Packaging plants saw moulded panels and package strips into single devices on the same machines that saw 300 mm wafers. The work sticks to a thin, limp tape, and the tape needs a stiff rim so that cassettes, feed rails and clamps can handle it. We need that rim: a flat dicing frame for square work, with the outside of the 300 mm film frame (SEMI G74), so that cassettes and feeds stay as they are. Chuck tables will be made to suit the frame.

The frame stays with the work through taping, sawing, washing, tape stretching and picking. It is then stripped and used again, many times. At each taping a knife trims the tape on the frame's face, which must not become grooved or burred. Nothing may flake off into the wash water.

| Need | Target or limit |
|---|---|
| Work | 240 mm square, one panel or strips laid within that area |
| Free tape between work and frame | at least 15 mm, corners included |
| Border for the tape to stick to | at least 10 mm wide everywhere |
| Outline (standard) | 380 +0/−0.5 mm across flats, both ways; arcs on a 400 mm circle |
| Cassette slots | 381 to 382.5 mm wide |
| Thickness (standard) | 1.5 ± 0.05 mm |
| First guide pin (standard) | 3.2 mm pin in a 60° V, its centre 18 mm behind the leading flat and 100 mm from the right flat |
| Second guide pin (standard) | floor of a 120° step, 19.6 mm behind the leading flat; inner corner 276 mm from the right flat, floor running outward |
| Flatness | 0.3 mm |
| Jam in a slot | 100 N in the frame's plane, square to a flat at its middle, one side stuck, no permanent bend |
| Exposure | deionised water and isopropanol, 20 to 80 °C |
| Volume | 3,000 a year |

## Design

**What the machines fix and what is left open**

The standard settles the outline, the thickness and the two notches. I choose the opening, the material, the small radii and the way it is made. Three demands pull on the opening: free tape round the work, a border for the glue, and enough steel to carry a jam. The knife, the wash and the flatness decide the material and the process.

**Fitting a square panel inside a 400 mm circle**

1. *The opening is a square with round corners.* A round opening is the obvious alternative, and the usual frame has one of 350 mm. A 240 mm panel measures 339.4 mm corner to corner, so that bore leaves only 5.3 mm of free tape at the corners. Opening it to 369.4 mm gives the 15 mm, but leaves only (380 − 369.4)/2 = 5.3 mm of border behind the flats. No round opening meets both limits.

2. *The corners have a 30 mm radius.* Sharp corners of a 283 mm square would lie 200.1 mm from the centre, which is outside the 200 mm rim, so the ring would be cut into four. At this opening size, a radius below about 24 mm leaves less than 10 mm of border, and one above about 37 mm leaves less than 15 mm of free tape. I take 30 mm, near the middle.

3. *The opening is 283 mm across.* With 30 mm corners, about 279 to 286 mm satisfies both limits, and 283 mm sits inside that range. The free tape is 21.5 mm along the sides and 18.0 mm at the corners. The border is 48.5 mm behind the flats and 12.3 mm at the four corners, which are the narrowest places.

**Two unlike notches**

4. *The V seats the pin on its flanks only.* The centre of a 3.2 mm pin in a 60° V stands 1.6/sin 30° = 3.2 mm above the sharp apex. The apex therefore lies 18 + 3.2 = 21.2 mm behind the leading flat. The V stops the frame forwards and sideways.

5. *The step stops rotation.* Its floor is parallel to the leading flat and about 18 mm of it is straight, so an error in pin spacing does no harm. Both notches open outward and cannot trap a pin. Being unlike, they also show the operator which face is up.

6. *The notches sit in the arcs beside the leading flat.* That flat keeps its full length of about 125 mm, like the other three. At least 28 mm of steel remains between each notch and the opening, so neither notch is the weak section.

7. *Every point of the outline and both notch roots have a 1 mm radius.* In the roots it guards against quench cracks; on the rim it removes sharp points. In the V it leaves 0.6 mm between the pin and the root. A radius above 1.6 mm would lift the pin off its seat.

**A face that takes a knife and a corner that takes a jam**

8. *The corners must carry the jam.* As a safe bound I let one corner carry the whole 100 N, although the closed ring shares it. The lever from the middle of the flat to the corner section is 137 mm. The section modulus in the plane is 1.5 × 12.3²/6 = 38 mm³, so the stress is 100 × 137/38 = about 360 MPa. The curve of the opening's corner adds about a tenth at its inner edge, which makes about 400 MPa.

9. *The material is stainless steel 420, hardened to 47 to 53 HRC.*
   - Annealed 304 is soft enough for the knife to groove, and it yields near 250 MPa, below that bound.
   - Glass-filled plastic would be cut by the knife, and at the fixed thickness it would flex some twenty times as far.
   - Cold-rolled 301 is strong enough, but it is softer under the knife, and cutting out the middle frees its rolling stress and can bow it.
   - Plated carbon steel would shed flakes where the knife scores it.

   I allow 780 MPa in the hardened 420, about twice the bound for the jam. It is left bare, polished and passivated.

10. *It is one piece.* Four welded strips would waste less sheet, but would put joints near the narrow corners and crevices in the wash.

**Getting it flat and to size without grinding**

11. *The blank is laser cut.* A blanking die would shear about 2.34 m of edge at once: 2,340 × 1.5 × 450 MPa = 1.6 MN. A die and press of that size do not suit 3,000 frames a year. The laser needs no tool and asks only for through cuts.

12. *It is cut soft, then hardened.* Hardening after the cut evens out the laser-heated edge. It also means that no stressed, hardened sheet is cut open.

13. *Flat plates hold it during quench and temper.* Quenched free, I estimate a bow of about 0.8 mm. Plates can press it because both faces are plain and the thickness is even. I aim for 0.2 mm.

14. *The blank is cut small, because the steel grows.* Hardening adds 0.05 to 0.1%, or 0.19 to 0.38 mm across the flats. Cut at 379.51 ± 0.1 mm, with 0.02 mm brushed off each edge, the frame finishes between about 379.55 and 379.95 mm.

**Making list**

1. Buy levelled, annealed 1.5 mm sheet, rolled to within 0.03 mm.
2. Laser cut with nitrogen: opening first, outline last, in one set-up. Pierce in the scrap and keep lead-ins away from the notches.
3. Brush the edges free of burr.
4. Harden from 950 to 1,020 °C under protective gas, quench between plates, and temper clamped at 150 to 200 °C.
5. Check flatness from both sides on a surface plate. Temper again under the plates if needed.
6. Polish about 0.01 mm off each face.
7. Degrease, passivate, rinse and dry.

The first frame of each steel lot goes through hardening and is gauged before the rest are cut.

**Assembly and loading**

There is nothing to assemble and there are no bought parts. The frame is inspected and packed flat between sheets. The user then:

1. lays it against the pins of the taping table;
2. puts the work in the opening;
3. rolls on the tape and trims it just inside the frame's outline;
4. turns the whole over and slides it into the cassette.

**Check against the brief**

- Work and free tape: met, 18.0 mm at the panel's corners with the panel centred. The taping table must place it within 2.9 mm of centre, which still leaves 15.1 mm.
- Tape border: open. There is 12.3 mm of steel at the narrowest, which is enough only if the knife follows the outline no more than 2.3 mm inside it. A 380 mm round disc would grip only 2.3 mm at the opening's corners. The buyer has yet to say how the taping knife runs; if it runs in a circle, its guide must change.
- Outline: 379.55 to 379.95 mm across flats by the cutting plan, if the steel grows as stated. That spares only 0.05 mm at either limit, so the first hardened frame of each lot must prove the cut size or correct it. The arcs are drawn on 400 mm.
- Slots: met. A frame at the full 380 mm grows 0.23 mm from 20 to 80 °C (380 × 10.3 × 10⁻⁶ × 60) and still has about 0.8 mm of play in the narrowest slot.
- Thickness: 1.45 to 1.51 mm by the plan, with nothing to spare at the thin end; to be gauged after polishing.
- Guide pins: drawn to the standard; to be gauged on first frames.
- Flatness: to be tested. It depends on the quench plates.
- Jam of 100 N: met by calculation, about 400 MPa against 780 even if one corner carries it all.
- Tape stretching: not shown. The bending at the narrow corners must be worked out before release, from the buyer's stretching force and clamping.
- Knife wear over many uses: to be tested.
- Exposure: to be tested for rust. The bare steel has no coating to flake into the wash water, but rust could. This steel pits in acids and chlorides, so frames must be dried at once after washing.
- Volume: the process suits 3,000 a year; not costed.

Two weaknesses remain. Held by one flat alone, the frame is easily overbent: 20 N at the far edge puts 10 N × 327 mm on each near corner, whose modulus out of plane is 4.6 mm³, or about 710 MPa if taken as plain bending. It must not be levered, and we still have to ask the buyer whether any clamp or gripper holds it that way; if one does, it needs a support under the far side. The opening also rules out whole 300 mm wafers and the round chucks made for them.

design.py (build123d, millimetres) builds the pieces and their assembly, and ends with product, the parts list, where each made piece names the folder of its shop programs. Its other words: order: each copy with the way it comes from, and how far; yearly: how many are made in a year; spec: the ratings, loads, sizes and flows of such a product.

FILE: design.py
"""12-inch dicing frame with a square opening: one piece of hardened, polished stainless steel."""

from math import radians, sin

from build123d import *


MATERIAL = "stainless steel 420"  # SUS420J

# Outline: film frame 300 (SEMI G74), for cassette slots and feed rails
OUTER_D = 400
ACROSS_FLATS = 380
FLATS_TOLERANCE = 0.5  # all of it under size
THICKNESS = 1.5
FLATNESS = 0.2

# Opening that the tape spans, in place of the standard's round bore
OPENING = 283
OPENING_R = 30

# V notch (SEMI frame draft, after G74): one guide pin seats on both flanks
V_ANGLE = 60
GAUGE_PIN_D = 3.2
GAUGE_PIN_DEPTH = 18  # its centre, behind the leading flat
V_FROM_SIDE = 100  # from the right flat
V_DEPTH = GAUGE_PIN_DEPTH + GAUGE_PIN_D / 2 / sin(radians(V_ANGLE / 2))

# Step notch (SEMI frame draft, after G74): the other guide pin meets its floor
STEP_ANGLE = 120
STEP_FROM_SIDE = 276  # from the right flat
STEP_DEPTH = 19.6  # behind the leading flat

NOTCH_FLANK = 50  # runs out past the rim
CORNER_R = 1  # against quench cracks in the notches and sharp points on the rim


def notch(apex, first_flank, angle):
    """A wedge that opens anticlockwise from the direction of its first flank."""
    flank = Vector(NOTCH_FLANK, 0)
    return [apex, *[apex + flank.rotate(Axis.Z, first_flank + a) for a in (0, angle)]]


def make_frame(across_flats=ACROSS_FLATS):
    datum = Vector(across_flats, across_flats) / 2  # where the right and leading flats would meet
    v_apex = datum - (V_FROM_SIDE, V_DEPTH)
    step_apex = datum - (STEP_FROM_SIDE, STEP_DEPTH)
    with BuildPart() as frame:
        with BuildSketch() as plan:
            Circle(OUTER_D / 2)
            Rectangle(across_flats, across_flats, mode=Mode.INTERSECT)
            Polygon(*notch(v_apex, 90 - V_ANGLE / 2, V_ANGLE), align=None, mode=Mode.SUBTRACT)
            Polygon(*notch(step_apex, 180 - STEP_ANGLE, STEP_ANGLE), align=None, mode=Mode.SUBTRACT)
            fillet(plan.vertices(), CORNER_R)
            RectangleRounded(OPENING, OPENING, OPENING_R, mode=Mode.SUBTRACT)
        extrude(amount=THICKNESS)  # the brushed edges are drawn square
    return frame.part


if __name__ == "__main__":
    assembly = Compound(children=[
        Location((0, 0, 0)) * make_frame(),  # Frame-1
    ])

product = {
    "name": "12-inch dicing frame with a square opening",
    "yearly": 3000,
    "pieces": {"Frame": {"folder": "frame", "material": MATERIAL, "finish": "polished stainless steel"}},
    "order": [{"put": ["Frame-1"]}],
    "spec": {
        "size": [ACROSS_FLATS, ACROSS_FLATS, THICKNESS],
        "grams": 500,
        "mates": [["Frame-1", "film frame 300"]],  # its outside only: the square opening takes panels, no whole 300 wafer
        "wetted": ["Frame-1"],
        "meets": ["deionised water", "isopropanol"],  # cutting water and cleaner
        "range_c": [20, 80],  # room to wash bath
    },
}
